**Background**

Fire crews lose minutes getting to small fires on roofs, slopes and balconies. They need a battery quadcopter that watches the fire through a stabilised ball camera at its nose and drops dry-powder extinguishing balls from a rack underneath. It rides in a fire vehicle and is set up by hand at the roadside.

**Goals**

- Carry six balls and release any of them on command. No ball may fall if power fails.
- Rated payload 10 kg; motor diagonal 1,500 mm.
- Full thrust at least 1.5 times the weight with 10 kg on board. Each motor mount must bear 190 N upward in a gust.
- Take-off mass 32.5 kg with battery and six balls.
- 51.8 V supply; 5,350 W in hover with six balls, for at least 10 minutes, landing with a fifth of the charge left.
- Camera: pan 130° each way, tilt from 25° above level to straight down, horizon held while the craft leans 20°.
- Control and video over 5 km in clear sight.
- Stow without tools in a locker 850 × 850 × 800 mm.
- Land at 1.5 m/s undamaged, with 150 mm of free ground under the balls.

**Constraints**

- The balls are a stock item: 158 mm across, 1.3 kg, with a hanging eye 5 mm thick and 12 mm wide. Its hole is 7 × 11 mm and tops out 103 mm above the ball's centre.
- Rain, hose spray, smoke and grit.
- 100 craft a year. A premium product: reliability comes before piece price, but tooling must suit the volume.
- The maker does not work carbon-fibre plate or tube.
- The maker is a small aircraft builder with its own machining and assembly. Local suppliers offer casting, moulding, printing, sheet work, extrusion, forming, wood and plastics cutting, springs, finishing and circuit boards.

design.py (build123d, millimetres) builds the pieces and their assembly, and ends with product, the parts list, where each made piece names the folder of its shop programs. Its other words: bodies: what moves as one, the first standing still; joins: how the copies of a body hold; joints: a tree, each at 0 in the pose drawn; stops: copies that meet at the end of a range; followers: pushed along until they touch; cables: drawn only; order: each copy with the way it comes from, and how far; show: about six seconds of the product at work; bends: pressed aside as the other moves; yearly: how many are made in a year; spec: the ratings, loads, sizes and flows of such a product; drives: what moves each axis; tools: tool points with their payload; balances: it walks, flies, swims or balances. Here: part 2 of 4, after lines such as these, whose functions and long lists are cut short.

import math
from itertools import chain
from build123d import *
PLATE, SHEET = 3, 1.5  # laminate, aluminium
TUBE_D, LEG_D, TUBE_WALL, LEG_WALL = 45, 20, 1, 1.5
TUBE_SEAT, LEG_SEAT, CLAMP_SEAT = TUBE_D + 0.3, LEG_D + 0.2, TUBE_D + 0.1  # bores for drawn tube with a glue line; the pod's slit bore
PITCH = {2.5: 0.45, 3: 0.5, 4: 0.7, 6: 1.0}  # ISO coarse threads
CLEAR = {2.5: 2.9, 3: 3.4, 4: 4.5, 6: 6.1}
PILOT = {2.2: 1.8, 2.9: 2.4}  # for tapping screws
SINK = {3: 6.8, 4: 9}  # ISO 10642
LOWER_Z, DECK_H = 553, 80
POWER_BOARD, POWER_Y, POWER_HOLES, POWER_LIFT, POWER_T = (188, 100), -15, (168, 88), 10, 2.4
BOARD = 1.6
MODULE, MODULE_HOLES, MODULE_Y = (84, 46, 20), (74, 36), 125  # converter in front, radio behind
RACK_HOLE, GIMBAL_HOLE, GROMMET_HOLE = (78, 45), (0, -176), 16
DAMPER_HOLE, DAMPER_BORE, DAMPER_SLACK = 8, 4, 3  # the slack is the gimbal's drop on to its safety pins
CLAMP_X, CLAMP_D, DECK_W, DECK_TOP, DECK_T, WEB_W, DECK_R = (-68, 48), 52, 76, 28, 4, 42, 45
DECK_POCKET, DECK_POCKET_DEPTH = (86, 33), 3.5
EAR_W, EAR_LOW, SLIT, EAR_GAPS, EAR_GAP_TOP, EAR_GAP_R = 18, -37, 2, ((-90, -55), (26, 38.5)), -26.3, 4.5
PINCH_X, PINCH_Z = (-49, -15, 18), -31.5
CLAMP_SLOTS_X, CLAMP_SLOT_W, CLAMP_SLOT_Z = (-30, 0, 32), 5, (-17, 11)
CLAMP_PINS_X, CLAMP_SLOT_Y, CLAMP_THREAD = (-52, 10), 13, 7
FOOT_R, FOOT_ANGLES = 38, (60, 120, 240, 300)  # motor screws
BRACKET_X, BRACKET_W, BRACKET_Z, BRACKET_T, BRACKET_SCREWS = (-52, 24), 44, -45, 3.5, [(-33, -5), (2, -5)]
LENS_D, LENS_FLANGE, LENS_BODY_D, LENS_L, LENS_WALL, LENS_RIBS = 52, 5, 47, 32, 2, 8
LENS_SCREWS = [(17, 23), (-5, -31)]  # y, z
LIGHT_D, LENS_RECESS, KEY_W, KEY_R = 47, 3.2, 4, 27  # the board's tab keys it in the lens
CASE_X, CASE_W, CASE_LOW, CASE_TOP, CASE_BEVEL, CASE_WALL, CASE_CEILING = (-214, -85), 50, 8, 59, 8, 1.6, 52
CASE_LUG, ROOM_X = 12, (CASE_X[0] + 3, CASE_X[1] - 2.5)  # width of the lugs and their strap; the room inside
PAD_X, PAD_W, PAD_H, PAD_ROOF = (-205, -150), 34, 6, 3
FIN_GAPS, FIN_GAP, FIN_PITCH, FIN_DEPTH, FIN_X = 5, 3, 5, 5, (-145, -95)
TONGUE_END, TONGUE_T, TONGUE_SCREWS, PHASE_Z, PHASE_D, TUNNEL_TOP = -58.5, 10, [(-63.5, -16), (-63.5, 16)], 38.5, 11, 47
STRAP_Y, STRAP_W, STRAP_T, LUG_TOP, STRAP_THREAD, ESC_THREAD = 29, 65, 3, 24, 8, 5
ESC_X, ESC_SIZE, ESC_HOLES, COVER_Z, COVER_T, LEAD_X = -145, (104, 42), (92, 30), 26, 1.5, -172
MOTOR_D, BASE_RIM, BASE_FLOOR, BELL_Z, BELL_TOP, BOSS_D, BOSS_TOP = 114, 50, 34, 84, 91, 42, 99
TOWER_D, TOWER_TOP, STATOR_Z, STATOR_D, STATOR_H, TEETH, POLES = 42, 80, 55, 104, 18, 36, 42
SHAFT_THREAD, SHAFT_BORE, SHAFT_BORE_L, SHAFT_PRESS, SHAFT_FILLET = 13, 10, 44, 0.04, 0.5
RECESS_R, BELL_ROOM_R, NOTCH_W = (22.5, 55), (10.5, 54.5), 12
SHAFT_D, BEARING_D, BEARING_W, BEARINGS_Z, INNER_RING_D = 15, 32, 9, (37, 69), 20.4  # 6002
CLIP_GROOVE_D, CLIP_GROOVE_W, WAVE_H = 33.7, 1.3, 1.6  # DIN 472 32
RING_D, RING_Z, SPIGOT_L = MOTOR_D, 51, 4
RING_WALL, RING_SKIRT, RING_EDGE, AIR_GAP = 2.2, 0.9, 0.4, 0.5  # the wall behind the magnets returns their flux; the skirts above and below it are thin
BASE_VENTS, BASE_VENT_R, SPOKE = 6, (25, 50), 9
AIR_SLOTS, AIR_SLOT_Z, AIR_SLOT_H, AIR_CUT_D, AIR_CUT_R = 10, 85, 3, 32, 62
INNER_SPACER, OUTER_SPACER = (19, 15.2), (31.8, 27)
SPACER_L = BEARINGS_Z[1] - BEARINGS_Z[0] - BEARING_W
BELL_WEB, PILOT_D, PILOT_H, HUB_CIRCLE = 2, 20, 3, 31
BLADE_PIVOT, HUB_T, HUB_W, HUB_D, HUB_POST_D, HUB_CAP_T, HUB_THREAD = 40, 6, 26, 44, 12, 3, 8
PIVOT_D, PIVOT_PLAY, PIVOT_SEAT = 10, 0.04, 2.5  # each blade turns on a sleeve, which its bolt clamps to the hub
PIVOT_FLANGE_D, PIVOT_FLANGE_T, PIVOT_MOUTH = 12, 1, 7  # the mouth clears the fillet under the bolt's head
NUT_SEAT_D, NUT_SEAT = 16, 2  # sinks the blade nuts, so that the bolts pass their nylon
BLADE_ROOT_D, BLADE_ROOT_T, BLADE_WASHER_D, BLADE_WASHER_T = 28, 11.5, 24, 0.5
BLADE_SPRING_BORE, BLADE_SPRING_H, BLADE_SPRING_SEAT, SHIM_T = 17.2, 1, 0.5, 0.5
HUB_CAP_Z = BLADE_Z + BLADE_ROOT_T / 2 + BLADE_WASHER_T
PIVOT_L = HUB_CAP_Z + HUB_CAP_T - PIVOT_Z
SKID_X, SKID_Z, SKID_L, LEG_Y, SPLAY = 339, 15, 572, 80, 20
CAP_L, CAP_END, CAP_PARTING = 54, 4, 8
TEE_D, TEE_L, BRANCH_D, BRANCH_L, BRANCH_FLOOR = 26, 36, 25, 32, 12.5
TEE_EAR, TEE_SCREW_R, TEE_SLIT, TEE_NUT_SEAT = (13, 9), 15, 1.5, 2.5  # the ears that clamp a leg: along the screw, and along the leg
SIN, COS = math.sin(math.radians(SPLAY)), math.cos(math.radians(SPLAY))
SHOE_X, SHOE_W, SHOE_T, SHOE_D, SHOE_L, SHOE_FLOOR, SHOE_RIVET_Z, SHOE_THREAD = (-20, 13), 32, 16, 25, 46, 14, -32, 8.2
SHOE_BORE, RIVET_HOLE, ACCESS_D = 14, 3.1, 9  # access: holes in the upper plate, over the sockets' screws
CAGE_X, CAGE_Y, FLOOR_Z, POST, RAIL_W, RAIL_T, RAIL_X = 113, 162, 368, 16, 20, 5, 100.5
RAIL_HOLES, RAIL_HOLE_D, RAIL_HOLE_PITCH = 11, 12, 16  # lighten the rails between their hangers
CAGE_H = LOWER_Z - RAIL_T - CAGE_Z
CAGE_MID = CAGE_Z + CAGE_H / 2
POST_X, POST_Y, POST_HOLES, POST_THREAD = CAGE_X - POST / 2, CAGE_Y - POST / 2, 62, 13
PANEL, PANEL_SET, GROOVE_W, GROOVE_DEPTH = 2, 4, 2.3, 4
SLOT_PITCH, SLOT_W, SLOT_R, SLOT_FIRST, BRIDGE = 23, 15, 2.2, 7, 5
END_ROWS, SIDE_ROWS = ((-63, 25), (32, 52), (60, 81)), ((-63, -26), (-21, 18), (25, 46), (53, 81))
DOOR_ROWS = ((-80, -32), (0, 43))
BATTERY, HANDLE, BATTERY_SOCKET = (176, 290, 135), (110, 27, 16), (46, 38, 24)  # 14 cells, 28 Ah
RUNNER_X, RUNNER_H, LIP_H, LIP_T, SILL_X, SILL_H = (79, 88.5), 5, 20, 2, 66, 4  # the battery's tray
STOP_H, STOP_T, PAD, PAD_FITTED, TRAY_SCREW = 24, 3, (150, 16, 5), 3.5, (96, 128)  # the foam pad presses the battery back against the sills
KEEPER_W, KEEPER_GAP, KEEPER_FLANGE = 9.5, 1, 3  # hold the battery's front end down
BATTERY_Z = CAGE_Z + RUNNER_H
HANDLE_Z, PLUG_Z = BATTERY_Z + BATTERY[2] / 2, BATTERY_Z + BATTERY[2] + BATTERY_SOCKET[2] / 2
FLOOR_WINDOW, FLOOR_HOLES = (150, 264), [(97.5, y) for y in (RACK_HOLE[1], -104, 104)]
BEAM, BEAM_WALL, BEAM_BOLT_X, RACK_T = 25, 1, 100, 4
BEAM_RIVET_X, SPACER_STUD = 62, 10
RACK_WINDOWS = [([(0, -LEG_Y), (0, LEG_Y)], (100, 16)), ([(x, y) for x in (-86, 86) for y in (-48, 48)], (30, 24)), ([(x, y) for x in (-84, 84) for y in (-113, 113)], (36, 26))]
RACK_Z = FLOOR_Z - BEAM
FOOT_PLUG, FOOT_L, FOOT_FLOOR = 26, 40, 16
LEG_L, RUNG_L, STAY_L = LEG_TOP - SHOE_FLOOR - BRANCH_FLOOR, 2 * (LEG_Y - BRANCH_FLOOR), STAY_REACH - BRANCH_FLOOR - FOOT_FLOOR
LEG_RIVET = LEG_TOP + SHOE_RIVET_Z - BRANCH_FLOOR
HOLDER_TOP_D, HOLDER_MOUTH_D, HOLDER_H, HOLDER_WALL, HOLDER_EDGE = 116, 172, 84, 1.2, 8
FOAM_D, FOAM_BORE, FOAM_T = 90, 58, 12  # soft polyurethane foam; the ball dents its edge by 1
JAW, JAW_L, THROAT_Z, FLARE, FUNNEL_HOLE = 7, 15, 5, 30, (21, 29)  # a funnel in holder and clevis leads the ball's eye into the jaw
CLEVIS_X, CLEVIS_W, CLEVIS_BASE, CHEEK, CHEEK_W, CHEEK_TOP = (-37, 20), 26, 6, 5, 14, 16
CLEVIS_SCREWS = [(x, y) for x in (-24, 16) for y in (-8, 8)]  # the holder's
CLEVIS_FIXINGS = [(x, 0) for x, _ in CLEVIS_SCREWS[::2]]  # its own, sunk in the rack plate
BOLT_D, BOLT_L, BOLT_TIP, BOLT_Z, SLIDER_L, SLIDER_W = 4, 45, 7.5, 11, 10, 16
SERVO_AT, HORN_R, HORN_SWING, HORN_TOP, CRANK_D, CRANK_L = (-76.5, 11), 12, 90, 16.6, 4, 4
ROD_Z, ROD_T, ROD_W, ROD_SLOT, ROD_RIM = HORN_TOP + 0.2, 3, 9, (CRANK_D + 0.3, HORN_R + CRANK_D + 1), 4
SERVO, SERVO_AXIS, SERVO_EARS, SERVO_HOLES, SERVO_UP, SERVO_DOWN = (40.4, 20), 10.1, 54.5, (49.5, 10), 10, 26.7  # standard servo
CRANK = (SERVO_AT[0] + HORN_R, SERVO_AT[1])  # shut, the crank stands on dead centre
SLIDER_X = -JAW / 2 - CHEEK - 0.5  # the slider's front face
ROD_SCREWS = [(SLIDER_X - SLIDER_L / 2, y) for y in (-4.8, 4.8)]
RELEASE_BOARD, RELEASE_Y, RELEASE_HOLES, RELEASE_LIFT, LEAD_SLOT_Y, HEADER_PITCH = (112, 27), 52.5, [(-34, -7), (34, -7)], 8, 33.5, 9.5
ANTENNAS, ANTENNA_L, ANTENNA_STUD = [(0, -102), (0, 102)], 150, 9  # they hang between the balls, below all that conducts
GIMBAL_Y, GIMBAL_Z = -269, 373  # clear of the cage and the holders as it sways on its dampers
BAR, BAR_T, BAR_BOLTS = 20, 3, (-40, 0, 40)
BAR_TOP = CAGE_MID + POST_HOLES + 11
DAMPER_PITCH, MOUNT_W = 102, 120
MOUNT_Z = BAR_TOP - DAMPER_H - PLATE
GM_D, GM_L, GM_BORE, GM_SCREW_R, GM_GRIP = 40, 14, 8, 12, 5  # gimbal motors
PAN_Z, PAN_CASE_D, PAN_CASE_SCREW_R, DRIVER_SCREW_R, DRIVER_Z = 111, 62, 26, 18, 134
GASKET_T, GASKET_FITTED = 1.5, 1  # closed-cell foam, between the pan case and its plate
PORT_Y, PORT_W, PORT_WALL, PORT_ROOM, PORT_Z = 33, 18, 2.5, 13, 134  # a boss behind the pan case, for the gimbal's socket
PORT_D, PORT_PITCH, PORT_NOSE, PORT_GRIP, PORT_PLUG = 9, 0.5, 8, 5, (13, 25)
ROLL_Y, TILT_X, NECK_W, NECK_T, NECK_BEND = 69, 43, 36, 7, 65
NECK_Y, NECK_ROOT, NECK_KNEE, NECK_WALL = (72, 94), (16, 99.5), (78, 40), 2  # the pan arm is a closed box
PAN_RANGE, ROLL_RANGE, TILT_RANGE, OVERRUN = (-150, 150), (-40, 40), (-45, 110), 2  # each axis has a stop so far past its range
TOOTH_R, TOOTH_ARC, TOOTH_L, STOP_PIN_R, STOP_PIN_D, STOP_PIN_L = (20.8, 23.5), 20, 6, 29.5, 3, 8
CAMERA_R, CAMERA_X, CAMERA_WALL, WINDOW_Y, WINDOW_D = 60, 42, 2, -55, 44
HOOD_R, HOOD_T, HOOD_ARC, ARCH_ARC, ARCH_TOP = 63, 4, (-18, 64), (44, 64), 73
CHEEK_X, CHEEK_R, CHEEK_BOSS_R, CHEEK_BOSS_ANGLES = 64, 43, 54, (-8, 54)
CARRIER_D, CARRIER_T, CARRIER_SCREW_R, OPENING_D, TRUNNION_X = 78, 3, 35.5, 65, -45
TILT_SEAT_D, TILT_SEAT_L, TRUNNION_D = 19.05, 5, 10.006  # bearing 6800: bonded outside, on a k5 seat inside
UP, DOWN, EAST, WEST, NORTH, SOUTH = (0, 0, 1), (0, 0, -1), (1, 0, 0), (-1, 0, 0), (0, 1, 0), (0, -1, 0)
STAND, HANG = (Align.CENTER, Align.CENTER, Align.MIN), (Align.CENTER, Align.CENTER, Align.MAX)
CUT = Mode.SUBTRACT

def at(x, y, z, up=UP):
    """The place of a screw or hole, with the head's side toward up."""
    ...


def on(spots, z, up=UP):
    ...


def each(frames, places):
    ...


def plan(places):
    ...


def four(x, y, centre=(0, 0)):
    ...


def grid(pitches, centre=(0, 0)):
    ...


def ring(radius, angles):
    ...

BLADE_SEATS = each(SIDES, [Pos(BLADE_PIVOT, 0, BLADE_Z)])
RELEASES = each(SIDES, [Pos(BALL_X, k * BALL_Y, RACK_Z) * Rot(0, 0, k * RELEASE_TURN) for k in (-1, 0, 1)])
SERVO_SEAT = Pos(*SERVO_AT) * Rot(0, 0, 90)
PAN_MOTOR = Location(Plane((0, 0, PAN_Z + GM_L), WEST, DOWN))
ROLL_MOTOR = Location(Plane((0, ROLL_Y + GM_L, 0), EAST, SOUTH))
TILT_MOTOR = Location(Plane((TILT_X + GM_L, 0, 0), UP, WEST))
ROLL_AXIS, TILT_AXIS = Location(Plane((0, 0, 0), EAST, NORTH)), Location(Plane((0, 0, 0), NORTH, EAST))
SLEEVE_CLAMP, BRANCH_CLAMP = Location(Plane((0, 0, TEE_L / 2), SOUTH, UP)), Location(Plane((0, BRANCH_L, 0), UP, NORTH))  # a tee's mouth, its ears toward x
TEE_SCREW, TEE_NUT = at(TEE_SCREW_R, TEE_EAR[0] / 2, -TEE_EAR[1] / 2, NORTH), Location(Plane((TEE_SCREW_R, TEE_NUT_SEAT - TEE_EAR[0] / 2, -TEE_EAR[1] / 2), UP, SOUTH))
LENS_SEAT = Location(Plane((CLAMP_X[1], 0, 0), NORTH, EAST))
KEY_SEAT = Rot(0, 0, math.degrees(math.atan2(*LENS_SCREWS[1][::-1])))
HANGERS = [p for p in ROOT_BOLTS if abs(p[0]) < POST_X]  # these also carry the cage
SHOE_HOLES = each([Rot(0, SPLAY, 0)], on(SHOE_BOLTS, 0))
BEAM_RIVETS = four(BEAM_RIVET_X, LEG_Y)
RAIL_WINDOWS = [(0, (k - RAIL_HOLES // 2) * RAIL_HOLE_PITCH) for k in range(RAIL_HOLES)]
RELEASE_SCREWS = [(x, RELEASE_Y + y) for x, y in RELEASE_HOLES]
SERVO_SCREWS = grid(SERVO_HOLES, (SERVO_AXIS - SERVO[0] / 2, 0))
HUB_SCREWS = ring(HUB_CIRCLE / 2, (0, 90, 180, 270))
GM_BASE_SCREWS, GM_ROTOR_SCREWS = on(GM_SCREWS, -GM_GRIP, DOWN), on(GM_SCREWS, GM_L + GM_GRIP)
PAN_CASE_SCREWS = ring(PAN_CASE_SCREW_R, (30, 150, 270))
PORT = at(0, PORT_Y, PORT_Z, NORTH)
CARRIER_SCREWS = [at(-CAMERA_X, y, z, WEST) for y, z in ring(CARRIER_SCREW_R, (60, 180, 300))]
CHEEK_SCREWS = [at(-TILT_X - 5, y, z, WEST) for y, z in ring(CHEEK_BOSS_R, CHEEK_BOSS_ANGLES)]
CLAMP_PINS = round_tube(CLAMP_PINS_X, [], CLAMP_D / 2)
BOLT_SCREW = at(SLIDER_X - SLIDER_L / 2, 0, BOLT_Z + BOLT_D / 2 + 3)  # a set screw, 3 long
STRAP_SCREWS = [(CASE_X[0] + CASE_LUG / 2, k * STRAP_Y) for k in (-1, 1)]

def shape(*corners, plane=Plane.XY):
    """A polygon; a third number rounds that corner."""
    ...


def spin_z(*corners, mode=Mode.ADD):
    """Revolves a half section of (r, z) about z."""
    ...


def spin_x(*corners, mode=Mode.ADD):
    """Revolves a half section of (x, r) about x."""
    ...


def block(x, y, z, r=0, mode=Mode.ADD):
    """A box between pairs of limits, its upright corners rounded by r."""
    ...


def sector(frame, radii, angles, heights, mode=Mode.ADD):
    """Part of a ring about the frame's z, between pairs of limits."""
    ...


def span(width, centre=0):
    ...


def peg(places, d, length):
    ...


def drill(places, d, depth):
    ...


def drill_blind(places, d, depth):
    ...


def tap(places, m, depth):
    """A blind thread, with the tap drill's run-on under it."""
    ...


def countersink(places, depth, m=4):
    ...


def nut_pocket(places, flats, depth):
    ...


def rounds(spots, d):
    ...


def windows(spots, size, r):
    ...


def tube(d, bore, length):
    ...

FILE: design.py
# ================================================================ Pod


def clamp_section():
    """The extruded section: a ring, the motor's deck over it and the pinch ears under it."""
    with BuildSketch() as section:
        Circle(CLAMP_D / 2)
        with Locations((0, DECK_TOP)):
            Rectangle(DECK_W, DECK_T, align=(Align.CENTER, Align.MAX))
            Rectangle(WEB_W, DECK_TOP - 12, align=(Align.CENTER, Align.MAX))
        Rectangle(EAR_W, -EAR_LOW, align=(Align.CENTER, Align.MAX))
        fillet(section.vertices().filter_by(lambda v: abs(v.X) > 1 and abs(v.Y) > 1 and v.Y < DECK_TOP - 1), 1)
        Circle(CLAMP_SEAT / 2, mode=CUT)
    return section.sketch


def make_pod_clamp():
    with BuildPart() as clamp:
        extrude(Plane.YZ.offset(CLAMP_X[0]) * clamp_section(), CLAMP_X[1] - CLAMP_X[0])
        block(CLAMP_X, span(SLIT), (EAR_LOW, 0), mode=CUT)
        with BuildSketch(Plane.XZ):  # the ears are cut back to the screws
            for x0, x1 in EAR_GAPS:
                with Locations((x0, EAR_GAP_TOP)):
                    RectangleRounded(x1 - x0, 20, EAR_GAP_R, align=(Align.MIN, Align.MAX))
        extrude(amount=EAR_W, both=True, mode=CUT)
        with BuildSketch(Plane.XY.offset(DECK_TOP - DECK_T - 1.5)) as trim:  # the deck is trimmed round under the motor
            Rectangle(200, 100)
            Circle(DECK_R, mode=CUT)
            Rectangle(200, WEB_W + 2, mode=CUT)
            fillet(trim.vertices().filter_by(lambda v: abs(v.X) < DECK_R and abs(v.Y) > 1), 4.5)
        extrude(amount=DECK_T + 2, mode=CUT)
        block(*map(span, DECK_POCKET), (DECK_TOP - DECK_POCKET_DEPTH, DECK_TOP), 6, CUT)
        for side in (-1, 1):
            with BuildSketch(Plane.XZ.offset(side * CLAMP_SLOT_Y)):
                with Locations(*[(x, sum(CLAMP_SLOT_Z) / 2) for x in CLAMP_SLOTS_X]):
                    SlotOverall(CLAMP_SLOT_Z[1] - CLAMP_SLOT_Z[0], CLAMP_SLOT_W, rotation=90)
            extrude(amount=side * 14, mode=CUT)
        pinch = [at(x, EAR_W / 2, PINCH_Z, NORTH) for x in PINCH_X]
        drill(pinch, CLEAR[4], EAR_W / 2)
        drill(pinch, 4, EAR_W)
        drill(CLAMP_PINS, 3, 6)
        drill(on(ring(FOOT_R, FOOT_ANGLES), DECK_TOP), CLEAR[4], DECK_T)
        tap(on(TONGUE_SCREWS, DECK_TOP) + on(BRACKET_SCREWS, EAR_LOW, DOWN) + each([LENS_SEAT], on(LENS_SCREWS, 0)), 3, CLAMP_THREAD)
    return clamp.part


def make_pod_bracket():
    """The guard and accessory foot under the clamp."""
    mid, length = sum(BRACKET_X) / 2, BRACKET_X[1] - BRACKET_X[0]
    lobes = [(mid + i * (length / 2 - 6), j * (BRACKET_W / 2 - 6)) for i in (-1, 0, 1) for j in (-1, 1)]
    with BuildPart() as bracket:
        with BuildSketch(Plane.XY.offset(BRACKET_Z)):
            with Locations((mid, 0)):
                RectangleRounded(length - 2, BRACKET_W - 7, 4)
            with Locations(*lobes):
                Circle(6)
            rounds(lobes, CLEAR[3])
        extrude(amount=BRACKET_T)
        block(span(length - 8, mid), span(EAR_W + 2), (BRACKET_Z + BRACKET_T, EAR_LOW), 3)
        block(span(length - 14, mid), (0, EAR_W / 2 - 1.5), (BRACKET_Z + BRACKET_T, EAR_LOW), 2, CUT)
        drill(on(BRACKET_SCREWS, EAR_LOW), CLEAR[3], 8)
        drill(on(BRACKET_SCREWS, BRACKET_Z, DOWN), 6.2, 2)
    return bracket.part


def make_controller_case():
    (x0, x1), half = CASE_X, CASE_W / 2
    with BuildPart() as case:
        block(CASE_X, span(CASE_W), (CASE_LOW, CASE_TOP))
        chamfer(case.faces().sort_by(Axis.Z)[-1].edges(), CASE_BEVEL)
        pad_x, pad_y = (PAD_X[0] + PAD_H, PAD_X[1] - PAD_H), span(PAD_W - 2 * PAD_H)
        loft([shape((PAD_X[0] - 1, -PAD_W / 2), (PAD_X[1], -PAD_W / 2), (PAD_X[1], PAD_W / 2), (PAD_X[0] - 1, PAD_W / 2), plane=Plane.XY.offset(CASE_TOP)),
              shape((pad_x[0] - 1, pad_y[0]), (pad_x[1], pad_y[0]), (pad_x[1], pad_y[1]), (pad_x[0] - 1, pad_y[1]), plane=Plane.XY.offset(CASE_TOP + PAD_H))], ruled=True)
        with BuildSketch(Plane.XY.offset(CASE_LOW)) as lugs:  # for the strap
            with Locations((x0 + CASE_LUG / 2, 0)):
                Rectangle(CASE_LUG, STRAP_W)
            with Locations((x0 + CASE_LUG, 0)):
                Rectangle(2 * CASE_LUG, CASE_W)
            fillet(lugs.vertices().filter_by(lambda v: abs(v.X - x0 - CASE_LUG) < 0.01 and abs(abs(v.Y) - half) < 0.01), 5.5)
        extrude(amount=LUG_TOP - CASE_LOW)
        with BuildSketch(Plane.XY.offset(DECK_TOP)):  # rests on the clamp's deck
            with Locations(((x1 + TONGUE_END) / 2 - 1, 0)):
                Rectangle(TONGUE_END - x1 + 2, CASE_W)
        extrude(amount=TONGUE_T)
        tunnel = [(x1 - 1, -17), (x1, -17), (x1, -9, 5.5), (TONGUE_END, -9)]  # over the phase leads
        extrude(shape(*tunnel, *[(c[0], -c[1], *c[2:]) for c in tunnel[::-1]], plane=Plane.XY.offset(DECK_TOP)), TUNNEL_TOP - DECK_TOP, dir=UP)
        with BuildSketch(Plane.XY.offset(CASE_TOP)):
            with Locations(*[(sum(FIN_X) / 2, (k - (FIN_GAPS - 1) / 2) * FIN_PITCH) for k in range(FIN_GAPS)]):
                SlotOverall(FIN_X[1] - FIN_X[0], FIN_GAP)
        extrude(amount=-FIN_DEPTH, mode=CUT)
        block(ROOM_X, span(CASE_W - 2 * CASE_WALL), (CASE_LOW, CASE_CEILING), 6.5, CUT)
        block((PAD_X[0] + 8, PAD_X[1] - 8), span(22), (CASE_CEILING, CASE_TOP + PAD_H - PAD_ROOF), 6.5, CUT)  # over the capacitors
        drill([at(x0, 0, 0, WEST)], TUBE_D, x1 - x0)  # saddles on the tube
        drill([at(TONGUE_END, 0, PHASE_Z, EAST)], PHASE_D, TONGUE_END - x1 + 6)
        drill(on(TONGUE_SCREWS, DECK_TOP + TONGUE_T), CLEAR[3], TONGUE_T)
        tap(on(grid(ESC_HOLES, (ESC_X, 0)), CASE_CEILING, DOWN), 3, ESC_THREAD)
        tap(on(STRAP_SCREWS, CASE_LOW, DOWN), 3, STRAP_THREAD)
    return case.part


def make_controller_cover():
    with BuildPart() as cover:
        with BuildSketch():
            with Locations((sum(ROOM_X) / 2 - ESC_X, 0)):
                RectangleRounded(ROOM_X[1] - ROOM_X[0] - 0.6, CASE_W - 2 * CASE_WALL - 0.6, 6.5)
            rounds(grid(ESC_HOLES), CLEAR[3])
            rounds([(LEAD_X - ESC_X, 0)], 16)
        extrude(amount=COVER_T)
    return cover.part


def make_case_strap():
    top = CASE_LOW - 0.5  # leaves a gap for the screws to draw it tight
    with BuildPart() as strap:
        with BuildSketch(Plane.YZ.offset(-CASE_LUG / 2)):
            Circle(TUBE_D / 2 + STRAP_T)
            with Locations((0, top)):
                Rectangle(STRAP_W, 9.5, align=(Align.CENTER, Align.MAX))
                Rectangle(STRAP_W, 30, align=(Align.CENTER, Align.MIN), mode=CUT)
            Circle(TUBE_D / 2, mode=CUT)
            Rectangle(TUBE_D, 30, align=(Align.CENTER, Align.MIN), mode=CUT)
        extrude(amount=CASE_LUG)
        drill([at(0, k * STRAP_Y, top) for k in (-1, 1)], CLEAR[3], 10)
    return strap.part


def lens_keyway():
    with BuildPart() as keyway:
        with BuildSketch():
            with Locations(KEY_SEAT):
                RectangleRounded(KEY_R + 0.4, KEY_W + 0.5, 0.6, align=(Align.MIN, Align.CENTER))
        extrude(amount=BOARD + 0.2, taper=2)
    return keyway.part


def make_lens():
    r, w = LENS_BODY_D / 2, LENS_WALL
    with BuildPart() as lens:
        with BuildSketch():
            Circle(LENS_D / 2)
            for y, z in LENS_SCREWS:
                with Locations(Rot(0, 0, math.degrees(math.atan2(z, y)))):
                    SlotCenterPoint((math.hypot(y, z) - 4, 0), (math.hypot(y, z), 0), 8)
        extrude(amount=LENS_FLANGE, taper=1)
        spin_z((0, LENS_FLANGE), (r, LENS_FLANGE), (r - 1.5, 23, 6), (11, LENS_L, 4), (0, LENS_L))
        with PolarLocations(0, LENS_RIBS, start_angle=22.5):
            add(Solid.make_loft([shape((18, -h), (tip, -h * 0.8), (tip, h * 0.8), (18, h), plane=Plane.XY.offset(z)).wire()
                                 for z, tip, h in ((LENS_FLANGE, LENS_D / 2 - 0.4, 2), (22, 24.6, 1.7), (27, 19.5, 1.5))], ruled=True))
        seat = LIGHT_D / 2 + 0.25
        spin_z((0, 0), (seat + 0.06, 0), (seat, LENS_RECESS), (r - w, LENS_RECESS), (r - w - 1.5, 22, 4), (10.3, LENS_L - w, 2), (0, LENS_L - w), mode=CUT)
        add(lens_keyway(), mode=CUT)
        drill(on(LENS_SCREWS, LENS_FLANGE), CLEAR[3], LENS_FLANGE)
    return lens.part


def make_light_board():
    with BuildPart() as board:
        with BuildSketch():
            Circle(LIGHT_D / 2)
            with Locations(KEY_SEAT):
                RectangleRounded(KEY_R, KEY_W, 1, align=(Align.MIN, Align.CENTER))
        extrude(amount=BOARD)
    return board.part


# ================================================================ Motor and propeller


def base_section():
    """(r, z) of the motor base as turned: outside upward, then the bearing bore downward."""
    r, tower, seat, low = MOTOR_D / 2, TOWER_D / 2, BEARING_D / 2, BEARINGS_Z[0]
    outside = [(r - 6, DECK_TOP), (r, DECK_TOP + 4), (r, BASE_RIM), (tower + 1, BASE_RIM), (tower + 1, STATOR_Z), (tower, STATOR_Z), (tower, TOWER_TOP - 0.8), (tower - 0.8, TOWER_TOP)]
    inside = [(14, TOWER_TOP), (14, BEARINGS_Z[1] + BEARING_W), (seat, BEARINGS_Z[1] + BEARING_W), (seat, low), (CLIP_GROOVE_D / 2, low),
              (CLIP_GROOVE_D / 2, low - CLIP_GROOVE_W), (seat, low - CLIP_GROOVE_W), (seat, DECK_TOP + 0.8), (seat + 0.8, DECK_TOP)]
    return outside, inside


def make_motor_base():
    with BuildPart() as base:
        spin_z(*chain(*base_section()))
        spin_z(*[(r, BASE_FLOOR) for r in RECESS_R], *[(r, BASE_RIM) for r in RECESS_R[::-1]], mode=CUT)
        with BuildSketch(Plane.XY.offset(DECK_TOP)) as vents:
            Circle(BASE_VENT_R[1])
            Circle(BASE_VENT_R[0], mode=CUT)
            with PolarLocations(0, BASE_VENTS):
                Rectangle(MOTOR_D, SPOKE, mode=CUT)
            fillet(vents.vertices(), 4.5)
        extrude(amount=BASE_FLOOR - DECK_TOP, mode=CUT)
        block((-MOTOR_D, -BASE_VENT_R[1]), span(NOTCH_W), (BASE_FLOOR, BASE_RIM), mode=CUT)  # for the phase leads
        drill(on(ring(FOOT_R, FOOT_ANGLES), BASE_FLOOR), 4, BASE_FLOOR - DECK_TOP)
    return base.part


def bell_section():
    """(r, z) of the bell as turned: from the shaft's bore under it, round the rim to the boss."""
    r, spigot, bore, low = MOTOR_D / 2, RING_D / 2 - RING_SKIRT - 0.04, SHAFT_D / 2, BEARINGS_Z[1] + BEARING_W
    return [(bore + 0.4, low), (10, low), (10, BELL_Z - SPIGOT_L), (spigot - 0.5, BELL_Z - SPIGOT_L), (spigot, BELL_Z - SPIGOT_L + 0.5), (spigot, BELL_Z), (r, BELL_Z),
            (r, BELL_TOP - 1), (r - 1, BELL_TOP), (BOSS_D / 2 + 2, BELL_TOP), (BOSS_D / 2, BELL_TOP + 2), (BOSS_D / 2, BOSS_TOP), (bore + 0.8, BOSS_TOP), (bore, BOSS_TOP - 0.8), (bore, low + 0.4)]


def make_motor_bell():
    with BuildPart() as bell:
        spin_z(*bell_section())
        spin_z(*[(r, BELL_Z - SPIGOT_L) for r in BELL_ROOM_R], *[(r, BELL_TOP - BELL_WEB) for r in BELL_ROOM_R[::-1]], mode=CUT)
        drill(on(ring(AIR_CUT_R, range(0, 360, 360 // AIR_SLOTS)), AIR_SLOT_Z + AIR_SLOT_H), AIR_CUT_D, AIR_SLOT_H)
        drill(on(HUB_SCREWS, BOSS_TOP), 4, BOSS_TOP - BELL_TOP + BELL_WEB)
    return bell.part


def ring_bore():
    """(r, z) of the rotor ring's bore, downward: the seat for the bell's spigot, the magnets' seat with its lead-in, the lower skirt."""
    skirt, seat, top, low = RING_D / 2 - RING_SKIRT, RING_D / 2 - RING_WALL, STATOR_Z + STATOR_H, STATOR_Z - RING_EDGE
    return [(skirt + RING_EDGE, BELL_Z), (skirt, BELL_Z - RING_EDGE), (skirt, top), (seat, top), (seat, STATOR_Z), (seat + RING_EDGE, low), (skirt, low), (skirt, RING_Z)]


def make_rotor_ring():
    with BuildPart() as ring_:
        bore = ring_bore()
        spin_z((RING_D / 2, RING_Z), (RING_D / 2, BELL_Z), *bore[:2], (*bore[2], RING_EDGE), *bore[3:6], (*bore[6], RING_EDGE), bore[7])
    return ring_.part


def shaft_section():
    """(r, z) of the shaft's outside, from its tapped end to the head that pilots the hub."""
    r, low, press = SHAFT_D / 2, BEARINGS_Z[0] + 0.5, BEARINGS_Z[1] + BEARING_W + 1
    return [(r - 0.6, low), (r, low + 0.6), (r, press), (r + SHAFT_PRESS / 2, press), (r + SHAFT_PRESS / 2, BOSS_TOP), (PILOT_D / 2 - 0.02, BOSS_TOP),
            (PILOT_D / 2 - 0.02, BOSS_TOP + PILOT_H - 0.5), (PILOT_D / 2 - 0.52, BOSS_TOP + PILOT_H)]

def make_motor_shaft():
    with BuildPart() as shaft:
        side = shaft_section()
        spin_z((0, side[0][1]), *side[:4], (*side[4], SHAFT_FILLET), *side[5:], (0, side[-1][1]))
        tap([at(0, 0, side[0][1], DOWN)], 6, SHAFT_THREAD)
        drill_blind([at(0, 0, side[-1][1])], SHAFT_BORE, SHAFT_BORE_L)
    return shaft.part


def make_inner_spacer():
    return tube(*INNER_SPACER, SPACER_L)


def make_outer_spacer():
    return tube(*OUTER_SPACER, SPACER_L - WAVE_H)


def make_hub():
    with BuildPart() as hub:
        with BuildSketch() as outline:
            SlotCenterToCenter(2 * BLADE_PIVOT, HUB_W)
            Circle(HUB_D / 2)
            fillet(outline.vertices().filter_by(lambda v: 1 < abs(v.X) < HUB_D / 2 - 1), 8)
        extrude(amount=HUB_T)
        peg([at(0, 0, HUB_CAP_Z - BOSS_TOP)], HUB_POST_D, HUB_CAP_Z - BOSS_TOP - HUB_T)
        drill([at(0, 0, 0, DOWN)], PILOT_D, PILOT_H + 0.2)
        countersink(on(HUB_SCREWS, HUB_T), HUB_T)
        drill(on(plan(BLADE_SEATS), HUB_T), CLEAR[6], HUB_T)
        drill(on(plan(BLADE_SEATS), HUB_T), PIVOT_D, PIVOT_SEAT)
        drill(on(plan(BLADE_SEATS), HUB_T), BLADE_WASHER_D + 0.4, BLADE_SPRING_SEAT)
        drill(on(plan(BLADE_SEATS), 0, DOWN), NUT_SEAT_D, NUT_SEAT)
        tap([at(0, 0, HUB_CAP_Z - BOSS_TOP)], 4, HUB_THREAD)
    return hub.part


def make_hub_cap(pivot_holes=PIVOT_D):
    """Its slots and scallops pass the hub's screws, so that a balanced propeller goes on whole."""
    with BuildPart() as cap:
        with BuildSketch():
            SlotCenterToCenter(2 * BLADE_PIVOT, HUB_W)
            rounds(plan(BLADE_SEATS), pivot_holes)
            rounds([(0, 0)], CLEAR[4])
            rounds(HUB_SCREWS[1::2], SINK[4] + 1)
            with Locations((-17, 0), (17, 0)):
                SlotOverall(20, 11, mode=CUT)
        extrude(amount=HUB_CAP_T)
    return cap.part


def pivot_section():
    """(r, z) of the blade sleeve's outside, from its foot to the top of the flange that holds the cap down."""
    r, flange = (PIVOT_D - PIVOT_PLAY) / 2, PIVOT_FLANGE_D / 2
    return [(r - 0.2, 0), (r, 0.2), (r, PIVOT_L), (flange, PIVOT_L), (flange, PIVOT_L + PIVOT_FLANGE_T)]


def make_blade_sleeve():
    top, bore = PIVOT_L + PIVOT_FLANGE_T, CLEAR[6] / 2
    with BuildPart() as sleeve:
        spin_z((bore, 0), *pivot_section(), (PIVOT_MOUTH / 2, top), (bore, top + bore - PIVOT_MOUTH / 2))
    return sleeve.part


# ================================================================ Landing gear


def make_leg():
    with BuildPart() as leg:
        add(tube(LEG_D, LEG_D - 2 * LEG_WALL, LEG_L))
        drill([at(LEG_D / 2, 0, LEG_RIVET, EAST)], RIVET_HOLE, 4)
    return leg.part


def make_rung():
    return tube(LEG_D, LEG_D - 2 * TUBE_WALL, RUNG_L)


def make_stay():
    return tube(LEG_D, LEG_D - 2 * TUBE_WALL, STAY_L)


def make_skid():
    return tube(LEG_D, LEG_D - 2 * TUBE_WALL, SKID_L)


def tee(branches, clamp, slit_l):
    """A sleeve along z with sockets toward the given ways. The mouth that takes the leg is slit so far, and has ears for a pinch screw."""
    ends, mouths = [at(0, 0, TEE_L / 2), at(0, 0, -TEE_L / 2, DOWN)], [at(0, 0, 0, way) * Pos(0, 0, BRANCH_L) for way in branches]
    with BuildPart() as part:
        Cylinder(TEE_D / 2, TEE_L, rotation=(0, 0, 90))
        peg(mouths, BRANCH_D, BRANCH_L)
        peg([clamp * TEE_SCREW], TEE_EAR[1], TEE_EAR[0])
        with Locations(clamp):
            Box(TEE_SCREW_R, *TEE_EAR, align=(Align.MIN, Align.CENTER, Align.MAX))
            Box(TEE_D, TEE_SLIT, slit_l, align=(Align.MIN, Align.CENTER, Align.MAX), mode=CUT)
        drill(ends[:1], LEG_SEAT, TEE_L)
        drill(mouths, LEG_SEAT, BRANCH_L - BRANCH_FLOOR)
        with Locations(*ends, *mouths):
            Cone(LEG_SEAT / 2, LEG_SEAT / 2 + 0.5, 0.5, align=HANG, mode=CUT)
        drill([clamp * TEE_SCREW], CLEAR[3], TEE_EAR[0])
        nut_pocket([clamp * TEE_NUT], 5.8, 2 * TEE_NUT_SEAT)
    return part.part


def make_tee():
    return tee([NORTH], SLEEVE_CLAMP, TEE_L)


def make_stay_tee():
    return tee([NORTH, WEST], SLEEVE_CLAMP, TEE_L)


def make_skid_tee():
    return tee([NORTH], BRANCH_CLAMP, BRANCH_L - TEE_D / 2 - 1)


def make_leg_socket():
    with BuildPart() as socket:
        block(SHOE_X, span(SHOE_W), (-SHOE_T, 10), 4)
        split(bisect_by=Plane(Rot(0, SPLAY, 0)), keep=Keep.BOTTOM)
        peg([at(0, 0, -SHOE_T)], SHOE_D, SHOE_L - SHOE_T)
        spin_z((0, -SHOE_L), (LEG_SEAT / 2 + 0.5, -SHOE_L), (LEG_SEAT / 2, 0.5 - SHOE_L), (LEG_SEAT / 2, -SHOE_FLOOR), (0, -SHOE_FLOOR), mode=CUT)
        tap(SHOE_HOLES, 4, SHOE_THREAD)
        drill([at(SHOE_D / 2, 0, SHOE_RIVET_Z, EAST)], RIVET_HOLE, 6)
        drill([at(0, 0, -SHOE_L, DOWN)], SHOE_BORE, SHOE_L + SHOE_T)
    return socket.part


def make_stay_foot():
    """Plugs into a beam's end and takes the stay."""
    plug, way = BEAM - 2 * BEAM_WALL - 0.3, (COS, 0, SIN)
    mouth = at(FOOT_L * COS, 0, FOOT_L * SIN, way)
    with BuildPart() as foot:
        peg([mouth], BRANCH_D - 0.4, FOOT_L - 3)
        split(bisect_by=Plane.YZ.offset(1), keep=Keep.TOP)
        block((0, 8), span(BEAM), span(BEAM))
        block((-FOOT_PLUG, 0), span(plug), span(plug))
        chamfer(foot.faces().sort_by(Axis.X)[0].edges(), 1)
        drill([mouth], LEG_SEAT, FOOT_L - FOOT_FLOOR)
        with Locations(mouth):
            Cone(LEG_SEAT / 2, LEG_SEAT / 2 + 0.5, 0.5, align=HANG, mode=CUT)
        drill([at(BEAM_BOLT_X - CAGE_X, 0, BEAM / 2)], CLEAR[4], BEAM)
    return foot.part


def make_skid_cap():
    r, bore = SKID_Z, LEG_D / 2 - 0.5  # stretched 5% onto the skid
    grooves = [c for z in (12, 20) for c in ((r - z / 80, z), (r - z / 80 - 0.6, z + 0.8), (r - z / 80 - 0.02, z + 1.6))]
    with BuildPart() as cap:
        spin_z((0, 0), (r - 0.1, 0, 2.5), (r, CAP_PARTING), *grooves, (r - 0.5, CAP_L - 14), (r - 3, CAP_L), (bore + 1, CAP_L), (bore, CAP_L - 2), (bore, CAP_END), (0, CAP_END))
    return cap.part


# ================================================================ Cage


def post_section():
    """The extruded section, its outer corner toward +x +y: a groove for each wall and a screw port."""
    a, wall = POST / 2, POST / 2 - PANEL_SET
    low, high = span(GROOVE_W, wall)
    side = [(a, a, 1.5), (a, -a), (high, -a), (high, GROOVE_DEPTH - a), (low, GROOVE_DEPTH - a), (low, -a), (low - 1.6, -a), (low - 1.6, 1.5 - a)]
    return side + [(y, x) for x, y in side[:0:-1]]


def make_cage_post():
    with BuildPart() as post:
        extrude(shape(*post_section()), CAGE_H / 2, both=True)
        drill([at(0, 0, CAGE_H / 2)], 4 - PITCH[4], CAGE_H)
        drill([at(0, 0, CAGE_H / 2), at(0, 0, -CAGE_H / 2, DOWN)], 4, POST_THREAD)
        drill([at(0, POST / 2, z, NORTH) for z in span(2 * POST_HOLES)], 4, POST)
    return post.part


def make_cage_rail():
    with BuildPart() as rail:
        block(span(RAIL_W), span(2 * CAGE_Y), (0, RAIL_T))
        countersink([at(POST_X - RAIL_X, y, RAIL_T) for y in span(2 * POST_Y)], RAIL_T)
        drill([at(x - RAIL_X, y, RAIL_T) for x, y in HANGERS if x > 0], CLEAR[4], RAIL_T)
        drill(on(RAIL_WINDOWS, RAIL_T), RAIL_HOLE_D, RAIL_T)
    return rail.part


def cage_slots(half, rows, lean, bridged):
    """Slots at 45 degrees in rows, within +-half; bridged breaks the first row's long ones."""
    def clip(corners, side):
        limit, kept = half - SLOT_R, []
        for a, b in zip(corners, corners[1:] + corners[:1]):
            if side * a[0] <= limit:
                kept.append(a)
            if (side * a[0] - limit) * (side * b[0] - limit) < 0:
                kept.append((side * limit, a[1] + (b[1] - a[1]) * (side * limit - a[0]) / (b[0] - a[0])))
        return kept

    width, faces = SLOT_W / 2 - SLOT_R * math.sqrt(2), []
    for k in range(-10, 11):
        centre = SLOT_FIRST + k * SLOT_PITCH
        for low, high in rows:
            breaks = sorted((x - centre) * lean for x in (-73, 25 - 50 * (k % 2), 73)) if bridged else []
            stops = [low - BRIDGE / 2, *[v for v in breaks if low + 14 < v < high - 14], high + BRIDGE / 2]
            for a, b in zip(stops, stops[1:]):
                a, b = a + BRIDGE / 2 + SLOT_R, b - BRIDGE / 2 - SLOT_R
                core = clip(clip([(centre + lean * v + u, v) for u, v in ((-width, a), (width, a), (width, b), (-width, b))], 1), -1)
                if len(core) > 2 and (wire := Wire.make_polygon(core)).length > 25:
                    faces.append(Face(wire.offset_2d(SLOT_R)))
    return faces


def cage_wall(half, slots):
    with BuildPart() as wall:
        with BuildSketch():
            RectangleRounded(2 * half, CAGE_H - 0.2, 1)
            add(slots, mode=CUT)
        extrude(amount=PANEL)
    return wall.part


def make_cage_front():
    return cage_wall(CAGE_X - POST + GROOVE_DEPTH - 0.2, cage_slots(CAGE_X - POST - 2, END_ROWS, -1, True))


def make_cage_side():
    return cage_wall(CAGE_Y - POST + GROOVE_DEPTH - 0.2, cage_slots(CAGE_Y - POST - 4, SIDE_ROWS, 1, False))


def make_cage_door():
    """The battery's handle stands in a close slot, which holds its rear end down; the plug goes in from outside, once the door is on."""
    with BuildPart() as door:
        add(cage_wall(CAGE_X, cage_slots(CAGE_X - POST - 2, DOOR_ROWS, -1, False)))
        with BuildSketch() as openings:
            with Locations((0, HANDLE_Z - CAGE_MID)):
                RectangleRounded(HANDLE[0] + 3, HANDLE[2] + 1, 2.1)
            with Locations((0, PLUG_Z - CAGE_MID)):
                with GridLocations(62, 0, 3, 1):
                    RectangleRounded(BATTERY_SOCKET[0] + 6, BATTERY_SOCKET[2] + 4, 4)
        extrude(openings.sketch, PANEL, mode=CUT)
        drill(on(four(POST_X, POST_HOLES), PANEL), CLEAR[4], PANEL)
    return door.part


def make_cage_floor():
    with BuildPart() as floor:
        with BuildSketch():
            RectangleRounded(2 * CAGE_X, 2 * CAGE_Y, 2)
            rounds(four(POST_X, POST_Y) + four(BEAM_BOLT_X, LEG_Y), CLEAR[4])
            rounds(four(*TRAY_SCREW), CLEAR[3])
            rounds(FLOOR_HOLES, GROMMET_HOLE)
            windows([(0, 0)], FLOOR_WINDOW, 8)
        extrude(amount=PLATE)
    return floor.part


def make_battery_tray():
    """The battery slides in on two runners, between lips, up to the front stop, and drops behind two sills. Pockets hold the nuts of the rack's beams."""
    front, sill, end = -BATTERY[1] / 2 - PAD_FITTED, BATTERY[1] / 2, CAGE_Y - 2
    inner, outer = RUNNER_X[1], RUNNER_X[1] + LIP_T
    with BuildPart() as tray:
        block((0, outer), (front - STOP_T, front), (0, STOP_H))
        block((0, outer), (front, front + 10), (0, LIP_T))
        block(RUNNER_X, (front, sill), (0, RUNNER_H))
        extrude(shape((sill - 8, 0), (sill - 8, RUNNER_H), (sill, RUNNER_H), (sill, RUNNER_H + SILL_H), (sill + 5, RUNNER_H + SILL_H), (end, 1), (end, 0), plane=Plane.YZ.offset(SILL_X)), inner - SILL_X, dir=EAST)
        extrude(shape((inner, front), (outer, front), (outer, sill), (outer + 4, end), (inner + 4, end), (inner, sill)), LIP_H, dir=UP)
        for k in (-1, 1):
            block((inner, BEAM_BOLT_X + 6.5), span(13, k * LEG_Y), (0, 7), 1)
            block((inner, TRAY_SCREW[0] + 4), span(8, k * TRAY_SCREW[1]), (0, 9), 1)
        mirror(about=Plane.YZ)
        nut_pocket(on(four(BEAM_BOLT_X, LEG_Y), 0), 7.3, 5.4)
        drill(on(four(BEAM_BOLT_X, LEG_Y), 7), CLEAR[4], 7)
        drill(on(four(*TRAY_SCREW), 9), PILOT[2.9], 9)
        drill(on(FLOOR_HOLES, 0, DOWN), GROMMET_HOLE + 5, 2.5)  # clears the grommets
    return tray.part


def make_battery_pad():
    with BuildPart() as pad:
        block(span(PAD[0]), span(PAD[1]), (0, PAD[2]), 3)
    return pad.part


def make_battery_keeper():
    """Hangs under two of the converter's screws, with a ramp toward the door."""
    half, h = MODULE_HOLES[1] / 2, LOWER_Z - BATTERY_Z - BATTERY[2] - KEEPER_GAP
    screws = [(0, -half), (0, half)]
    with BuildPart() as keeper:
        with BuildSketch(Plane.YZ):
            Polygon((-half - 5, 0), (-half - 5, -h), (half - 4, -h), (half + 5, 5 - h), (half + 5, 0), align=None)
            windows([(0, -h / 2)], (2 * half - 10, h - 7), 3)
        extrude(amount=KEEPER_W / 2, both=True)
        drill(on(screws, 0), CLEAR[3], h)
        drill(on(screws, -KEEPER_FLANGE), 6.4, h)
    return keeper.part


# ================================================================ Rack and releases


def make_rack_beam():
    with BuildPart() as beam:
        with BuildSketch(Plane.YZ):
            Rectangle(BEAM, BEAM)
            Rectangle(BEAM - 2 * BEAM_WALL, BEAM - 2 * BEAM_WALL, mode=CUT)
        extrude(amount=CAGE_X, both=True)
        drill([at(x, 0, BEAM / 2) for x in span(2 * BEAM_BOLT_X)], CLEAR[4], BEAM)
        drill([at(x, 0, -BEAM / 2, DOWN) for x in span(2 * BEAM_RIVET_X)], RIVET_HOLE, BEAM_WALL)
    return beam.part


def make_rack_plate():
    flat = each([Pos(0, 0, -RACK_Z)], RELEASES)
    servos = each(flat, [SERVO_SEAT])
    with BuildPart() as plate:
        with BuildSketch() as outline:
            RectangleRounded(2 * CAGE_X, 2 * CAGE_Y + 6, 4)
            with Locations(*plan(flat)):
                Circle(36)
            fillet(outline.vertices().filter_by(lambda v: min(abs(math.dist((v.X, v.Y), c) - 36) for c in plan(flat)) < 0.01 and abs(v.X) < CAGE_X + 0.01), 6)
            with Locations(*each(servos, [Pos(SERVO_AXIS - SERVO[0] / 2, 0)])):
                RectangleRounded(SERVO[0] + 1.2, SERVO[1] + 1.2, 2.1, mode=CUT)
            windows([(0, 0)], (12, SERVO[0] - 0.6), 2.1)  # the middle pair share a window
            with Locations(*flat):
                SlotOverall(*FUNNEL_HOLE[::-1], rotation=90, mode=CUT)
            windows([(0, LEAD_SLOT_Y)], (6 * HEADER_PITCH, 7), 3)
            windows([(0, -48)], (122, 26), 8)
            for spots, size in RACK_WINDOWS:
                windows(spots, size, 6)
            rounds(BEAM_RIVETS, RIVET_HOLE)
            rounds(plan(each(servos, on(SERVO_SCREWS, 0)) + each(flat, on(CLEVIS_SCREWS, 0))) + RELEASE_SCREWS, CLEAR[3])
            rounds(four(BEAM_BOLT_X, LEG_Y), CLEAR[4])
            rounds(ANTENNAS, CLEAR[6])
        extrude(amount=RACK_T)
        countersink(on(four(POST_X, POST_Y), 0, DOWN), RACK_T)
        countersink(each(flat, on(CLEVIS_FIXINGS, 0, DOWN)), RACK_T, 3)
    return plate.part


def funnel(low, high, wider=0):
    """The room that narrows toward the jaw, between two heights over the rack plate."""
    spread = 2 * ((THROAT_Z - low) * math.tan(math.radians(FLARE)) + wider)
    with BuildPart() as room:
        with BuildSketch(Plane.XY.offset(low)):
            SlotOverall(JAW_L + spread, JAW + spread, rotation=90)
        extrude(amount=high - low, taper=FLARE)
    return room.part


def make_holder():
    top, mouth, w = HOLDER_TOP_D / 2, HOLDER_MOUTH_D / 2, HOLDER_WALL
    slope = (mouth - top) / HOLDER_H
    side = w * math.hypot(1, slope)
    with BuildPart() as holder:
        spin_z((0, 0), (top, 0, HOLDER_EDGE), (mouth, -HOLDER_H), (mouth - side, -HOLDER_H), (top + w * slope - side, -w, HOLDER_EDGE - w), (0, -w))
        with Locations((0, 0, RACK_T)):  # the funnel rises through the rack plate, and ends just inside the clevis's
            add(funnel(-RACK_T, -0.2, w))
            add(funnel(-RACK_T - w, -0.2, -0.2), mode=CUT)
        drill(on(CLEVIS_SCREWS, 0), CLEAR[3], w)
    return holder.part


def make_foam_ring():
    return tube(FOAM_D, FOAM_BORE, FOAM_T)


def make_clevis():
    with BuildPart() as clevis:
        block(CLEVIS_X, span(CLEVIS_W), (0, CLEVIS_BASE), 2)
        for x in (CLEVIS_X[0], -JAW / 2 - CHEEK, JAW / 2):
            block((x, x + CHEEK), span(CHEEK_W), (CLEVIS_BASE, CHEEK_TOP))
        with BuildSketch():
            SlotOverall(JAW_L, JAW, rotation=90)
        extrude(amount=CLEVIS_BASE, mode=CUT)
        add(funnel(0, THROAT_Z), mode=CUT)
        drill([at(JAW / 2 + CHEEK, 0, BOLT_Z, EAST)], BOLT_D + 0.1, JAW + 2 * CHEEK)
        drill([at(CLEVIS_X[0], 0, BOLT_Z, WEST)], BOLT_D + 0.3, CHEEK)
        drill(on(CLEVIS_SCREWS + CLEVIS_FIXINGS, CLEVIS_BASE), 3, CLEVIS_BASE)
    return clevis.part


def make_slider():
    with BuildPart() as slider:
        block((SLIDER_X - SLIDER_L, SLIDER_X), span(SLIDER_W), (CLEVIS_BASE + 0.2, ROD_Z), 1)
        drill([at(SLIDER_X, 0, BOLT_Z, EAST)], BOLT_D + 0.1, SLIDER_L)
        drill(on(plan([BOLT_SCREW]), ROD_Z), 3, ROD_Z - BOLT_Z)
        drill(on(ROD_SCREWS, ROD_Z), 3, ROD_Z)
    return slider.part


def make_release_rod():
    """A Scotch yoke: the crank runs in the cross slot, and both draws the pin and drives it home. Acetal keeps the slot's drag too low to cock the pin in its guides."""
    slot = (CRANK[0], CRANK[1] - HORN_R / 2)
    with BuildPart() as rod:
        with BuildSketch():
            with Locations((ROD_SCREWS[0][0], 0)):
                RectangleRounded(SLIDER_L - 1, SLIDER_W + 1, 2)
                Rectangle(ROD_SCREWS[0][0] - slot[0], ROD_W, align=(Align.MAX, Align.CENTER))
            with Locations(slot):
                SlotOverall(*[size + 2 * ROD_RIM for size in ROD_SLOT[::-1]], rotation=90)
                SlotOverall(*ROD_SLOT[::-1], rotation=90, mode=CUT)
            rounds(ROD_SCREWS, 3.2)
        extrude(amount=ROD_T)
    return rod.part


def circuit_board(size, holes, thickness=BOARD):
    with BuildPart() as board:
        with BuildSketch():
            RectangleRounded(*size, 3)
            rounds(holes, 3.2)
        extrude(amount=thickness)
    return board.part


def make_power_board():
    return circuit_board(POWER_BOARD, grid(POWER_HOLES), POWER_T)


def make_release_board():
    return circuit_board(RELEASE_BOARD, RELEASE_HOLES)


# ================================================================ Gimbal


def make_gimbal_bar():
    with BuildPart() as bar:
        block(span(2 * CAGE_X), (-BAR_T, 0), (-BAR, 0))
        block(span(2 * CAGE_X), (-BAR, 0), (-BAR_T, 0))
        drill([at(x, 0, CAGE_MID + POST_HOLES - BAR_TOP, NORTH) for x in span(2 * POST_X)], CLEAR[4], BAR_T)
        drill([at(x, -BAR / 2 - 2, 0) for x in BAR_BOLTS], CLEAR[4], BAR_T)
    return bar.part


def make_gimbal_bracket():
    half, root = MOUNT_W / 2, -CAGE_Y - GIMBAL_Y - 1
    side = [(half, -half, 9), (half, 18 - half, 9), (half - 12, -20, 20), (half - 12, 20, 20), (half, half - 18, 9), (half, root, 4)]
    with BuildPart() as plate:
        with BuildSketch():
            add(shape(*side, *[(-x, y, r) for x, y, r in side[::-1]]))
            rounds(grid((DAMPER_PITCH, DAMPER_PITCH)), DAMPER_HOLE)
            rounds([(x, root + 1 - BAR / 2 - 2) for x in BAR_BOLTS], CLEAR[4])
        extrude(amount=PLATE)
    return plate.part


def make_gimbal_plate():
    half = MOUNT_W / 2
    side = [(half, -half, 9), (half, 18 - half, 9), (half - 16, -14, 20), (half - 16, 14, 20), (half, half - 18, 9), (half, half, 9)]
    with BuildPart() as plate:
        with BuildSketch():
            add(shape(*side, *[(-x, y, r) for x, y, r in side[::-1]]))
            rounds(grid((DAMPER_PITCH, DAMPER_PITCH)), DAMPER_HOLE)
            rounds(PAN_CASE_SCREWS, CLEAR[3])
        extrude(amount=PLATE)
    return plate.part


def motor_holes(places, sunk):
    """Holes for a gimbal motor's screws, counterbored so far."""
    drill(places, CLEAR[2.5], GM_GRIP)
    drill(each(places, [Pos(0, 0, sunk)]), 5.4, sunk)


def sweep_of(joint_range, width, centre=0):
    """The arc that a stop's tooth or pin, so many degrees wide, runs through."""
    return centre + joint_range[0] - OVERRUN - width / 2, centre + joint_range[1] + OVERRUN + width / 2


def make_pan_case():
    """A closed cup for the driver. Its three bosses seat on the gimbal plate, and squeeze the gasket on its rim by a third."""
    r, top, floor = PAN_CASE_D / 2, MOUNT_Z - GIMBAL_Z, PAN_Z + GM_L
    rim, port = top - GASKET_FITTED, PORT_Z - PORT_W / 2
    with BuildPart() as case:
        spin_z((GM_D / 2 + 1, PAN_Z + 1.5), (r - 5, PAN_Z + 1.5, 2), (r, floor - 3, 6), (r, rim), (r - 2.5, rim), (r - 2.5, floor + GM_GRIP), (GM_BORE / 2 + 1, floor + GM_GRIP),
               (GM_BORE / 2 + 1, floor), (GM_D / 2 + 1, floor))
        block(span(PORT_W), (r - 4, PORT_Y), (port, rim), 1)
        block(span(PORT_W - 2 * PORT_WALL), (PORT_Y - PORT_WALL - PORT_ROOM, PORT_Y - PORT_WALL), (port + PORT_WALL, rim), mode=CUT)
        drill([PORT], PORT_D + 0.3, PORT_WALL)
        sector(Pos(0, 0, PAN_Z), (GM_D / 2, TOOTH_R[1] + 0.6), sweep_of(PAN_RANGE, TOOTH_ARC, 90), (0, TOOTH_L + 0.6), CUT)  # its ends stop the pan
        peg(on(PAN_CASE_SCREWS, top), 7.5, top - floor)
        peg(on(ring(DRIVER_SCREW_R, (0, 180)), DRIVER_Z), 5.5, DRIVER_Z - floor)
        drill(on(PAN_CASE_SCREWS, top), PILOT[2.9], 9)
        drill(on(ring(DRIVER_SCREW_R, (0, 180)), DRIVER_Z), PILOT[2.2], 6.5)
        drill(each([PAN_MOTOR], GM_BASE_SCREWS), CLEAR[2.5], GM_GRIP)
    return case.part


def make_pan_gasket():
    with BuildPart() as gasket:
        with BuildSketch():
            Circle(PAN_CASE_D / 2 + 2)
            RectangleRounded(PORT_W + 2, PORT_Y + 1, 2, align=(Align.CENTER, Align.MIN))
            rounds(PAN_CASE_SCREWS, 7.5)
        extrude(amount=GASKET_T)
    return gasket.part


def make_pan_arm():
    (front, back), seat, under = NECK_Y, ROLL_Y + GM_L, PAN_Z - NECK_T
    side = shape((0, PAN_Z), (back, PAN_Z, NECK_BEND), (back, 0), (front, 0), (front, *NECK_KNEE), NECK_ROOT, (NECK_ROOT[0], under), (0, under))
    with BuildPart() as arm:
        extrude(Plane.YZ * side, NECK_W / 2, both=True)
        with BuildSketch(Plane.YZ) as hollow:
            add(side)
            offset(amount=-NECK_WALL)
            with Locations((GM_D / 2 + 5, GM_D / 2 + 5)):
                Rectangle(back, PAN_Z, align=(Align.MIN, Align.MIN), mode=Mode.INTERSECT)
        extrude(hollow.sketch, NECK_W / 2 - NECK_WALL, both=True, mode=CUT)
        peg([at(0, 0, PAN_Z)], GM_D + 8, NECK_T)
        peg([at(0, back, 0, NORTH)], GM_D + 7, back - front)
        drill([at(0, seat, 0, NORTH)], GM_D + 2, GM_L)
        block(span(5.4), (0, GM_D / 2 + 6), (under - 2, under + 4.5), mode=CUT)  # the cables' ways into the box
        block(span(5.4), (seat - 3, seat + 4.5), (0, GM_D / 2 + 6), mode=CUT)
        drill([at(0, 0, PAN_Z)], GM_BORE + 2, NECK_T)
        drill([at(0, seat + 4.5, 0, NORTH)], GM_BORE + 2, 5)
        motor_holes(each([PAN_MOTOR], GM_ROTOR_SCREWS), NECK_T - GM_GRIP)
        motor_holes(each([ROLL_MOTOR], GM_BASE_SCREWS), back - seat - GM_GRIP)
        sector(Pos(0, 0, PAN_Z), TOOTH_R, span(TOOTH_ARC, 90), (0, TOOTH_L))  # the pan's tooth
        sector(ROLL_AXIS, (GM_D / 2, TOOTH_R[1] + 0.6), sweep_of(ROLL_RANGE, TOOTH_ARC), (ROLL_Y, ROLL_Y + TOOTH_L + 0.6), CUT)  # its ends stop the roll
    return arm.part


def yoke_body():
    """Hood, arch and both ears as one solid."""
    def band(top, reach, arc):
        with BuildSketch(Plane.XY.rotated((arc[0], 0, 0))) as section:
            Ellipse(HOOD_R + HOOD_T - 1 if top > HOOD_R + HOOD_T else top, top)
            Circle(HOOD_R, mode=CUT)
            Rectangle(2 * reach, 2 * top, align=(Align.CENTER, Align.MIN), mode=Mode.INTERSECT)
        revolve(section.sketch, Axis.X, arc[1] - arc[0])

    with BuildPart() as body:
        for k in (-1, 1):
            spin_x((k * TILT_X, 0), (k * TILT_X, CHEEK_R), (k * 55, CHEEK_R - 4, 25), (k * CHEEK_X, 31, 4), (k * CHEEK_X, 0))
        band(HOOD_R + HOOD_T, 55, (HOOD_ARC[0], ARCH_ARC[0]))
        band(ARCH_TOP, 57, ARCH_ARC)
        for k in (-1, 1):
            spin_x((k * TILT_X, 0), (k * TILT_X, CHEEK_R - 3), (k * 53, CHEEK_R - 6.5), (k * (TILT_X + GM_L), 31), (k * (TILT_X + GM_L), 0), mode=CUT)
        with BuildPart(mode=Mode.ADD):  # seat of the roll motor, and bosses for the left ear
            peg([at(0, ROLL_Y, 0, NORTH)], GM_D - 2, 10)
            peg(CHEEK_SCREWS, 8, 18)
            Sphere(HOOD_R + 0.1, rotation=(0, 90, 180), mode=CUT)
    return body.part


def make_yoke():
    with BuildPart() as yoke:
        add(yoke_body())
        split(bisect_by=Plane.YZ.offset(-TILT_X + 0.01), keep=Keep.TOP)
        sector(ROLL_AXIS, (GM_D / 2 - 2, TOOTH_R[1]), span(TOOTH_ARC), (HOOD_R - 2, ROLL_Y - 0.5))  # the roll's tooth, on a wide root
        sector(ROLL_AXIS, TOOTH_R, span(TOOTH_ARC), (ROLL_Y - 0.5, ROLL_Y + TOOTH_L))
        with BuildSketch():  # cable groove from the roll motor to the right ear
            Circle(HOOD_R + 1.7)
            Rectangle(50, 80, align=(Align.MIN, Align.MIN), mode=Mode.INTERSECT)
        extrude(amount=2.2, both=True, mode=CUT)
        block((TILT_X + GM_L - 1, TILT_X + GM_L + 4.5), (0, 28), span(4.4), mode=CUT)
        drill([at(TILT_X + GM_L + 4.5, 0, 0, EAST)], GM_BORE + 2, 5)
        drill([at(0, ROLL_Y, 0, NORTH)], GM_BORE + 2, 10)
        motor_holes(each([ROLL_MOTOR], GM_ROTOR_SCREWS) + each([TILT_MOTOR], GM_BASE_SCREWS), 4)
        drill(CHEEK_SCREWS, PILOT[2.9], 13.6)
    return yoke.part

def make_left_ear():
    low, high = sweep_of(TILT_RANGE, 2 * math.degrees(math.asin(STOP_PIN_D / 2 / STOP_PIN_R)))
    with BuildPart() as ear:
        add(yoke_body())
        for angles in ((low - TOOTH_ARC, low), (high, high + TOOTH_ARC)):  # they stop the tilt
            sector(TILT_AXIS, span(5, STOP_PIN_R), angles, (-TILT_X - GM_L - 1, -TILT_X))
        split(bisect_by=Plane.YZ.offset(-TILT_X - 0.01), keep=Keep.BOTTOM)
        peg([at(TRUNNION_X, 0, 0, EAST)], 26, TILT_X + GM_L + TRUNNION_X + 1)
        drill([at(TRUNNION_X, 0, 0, EAST)], TILT_SEAT_D, TILT_SEAT_L)
        drill([at(TRUNNION_X, 0, 0, EAST)], 16.5, 9)
        drill(CHEEK_SCREWS, 3.1, 6)
        drill(each(CHEEK_SCREWS, [Pos(0, 0, 8)]), 6.2, 8)
    return ear.part


def make_camera_shell():
    with BuildPart() as shell:
        Sphere(CAMERA_R, rotation=(0, 90, 180))
        block(span(2 * CAMERA_X), (WINDOW_Y, 70), span(140), mode=Mode.INTERSECT)
        with BuildPart(mode=CUT):
            Sphere(CAMERA_R - CAMERA_WALL, rotation=(0, 90, 180))
            block((10 - CAMERA_X, TILT_X - GM_GRIP), (WINDOW_Y + 4, 70), span(140), mode=Mode.INTERSECT)
        peg([at(TILT_X, 0, 0, EAST)], GM_D - 4, 2)
        drill([at(-CAMERA_X, 0, 0, WEST)], CARRIER_D + 0.4, CARRIER_T)
        drill([at(-CAMERA_X, 0, 0, WEST)], OPENING_D, 11)
        drill(CARRIER_SCREWS, PILOT[2.2], 10.5)
        drill([at(0, WINDOW_Y, 0, SOUTH)], WINDOW_D + 0.3, 2)
        drill([at(0, WINDOW_Y, 0, SOUTH)], WINDOW_D - 6, 6)
        drill([at(TILT_X, 0, 0, EAST)], GM_BORE + 2, 6)
        drill(each([TILT_MOTOR], GM_ROTOR_SCREWS), CLEAR[2.5], GM_GRIP)
    return shell.part
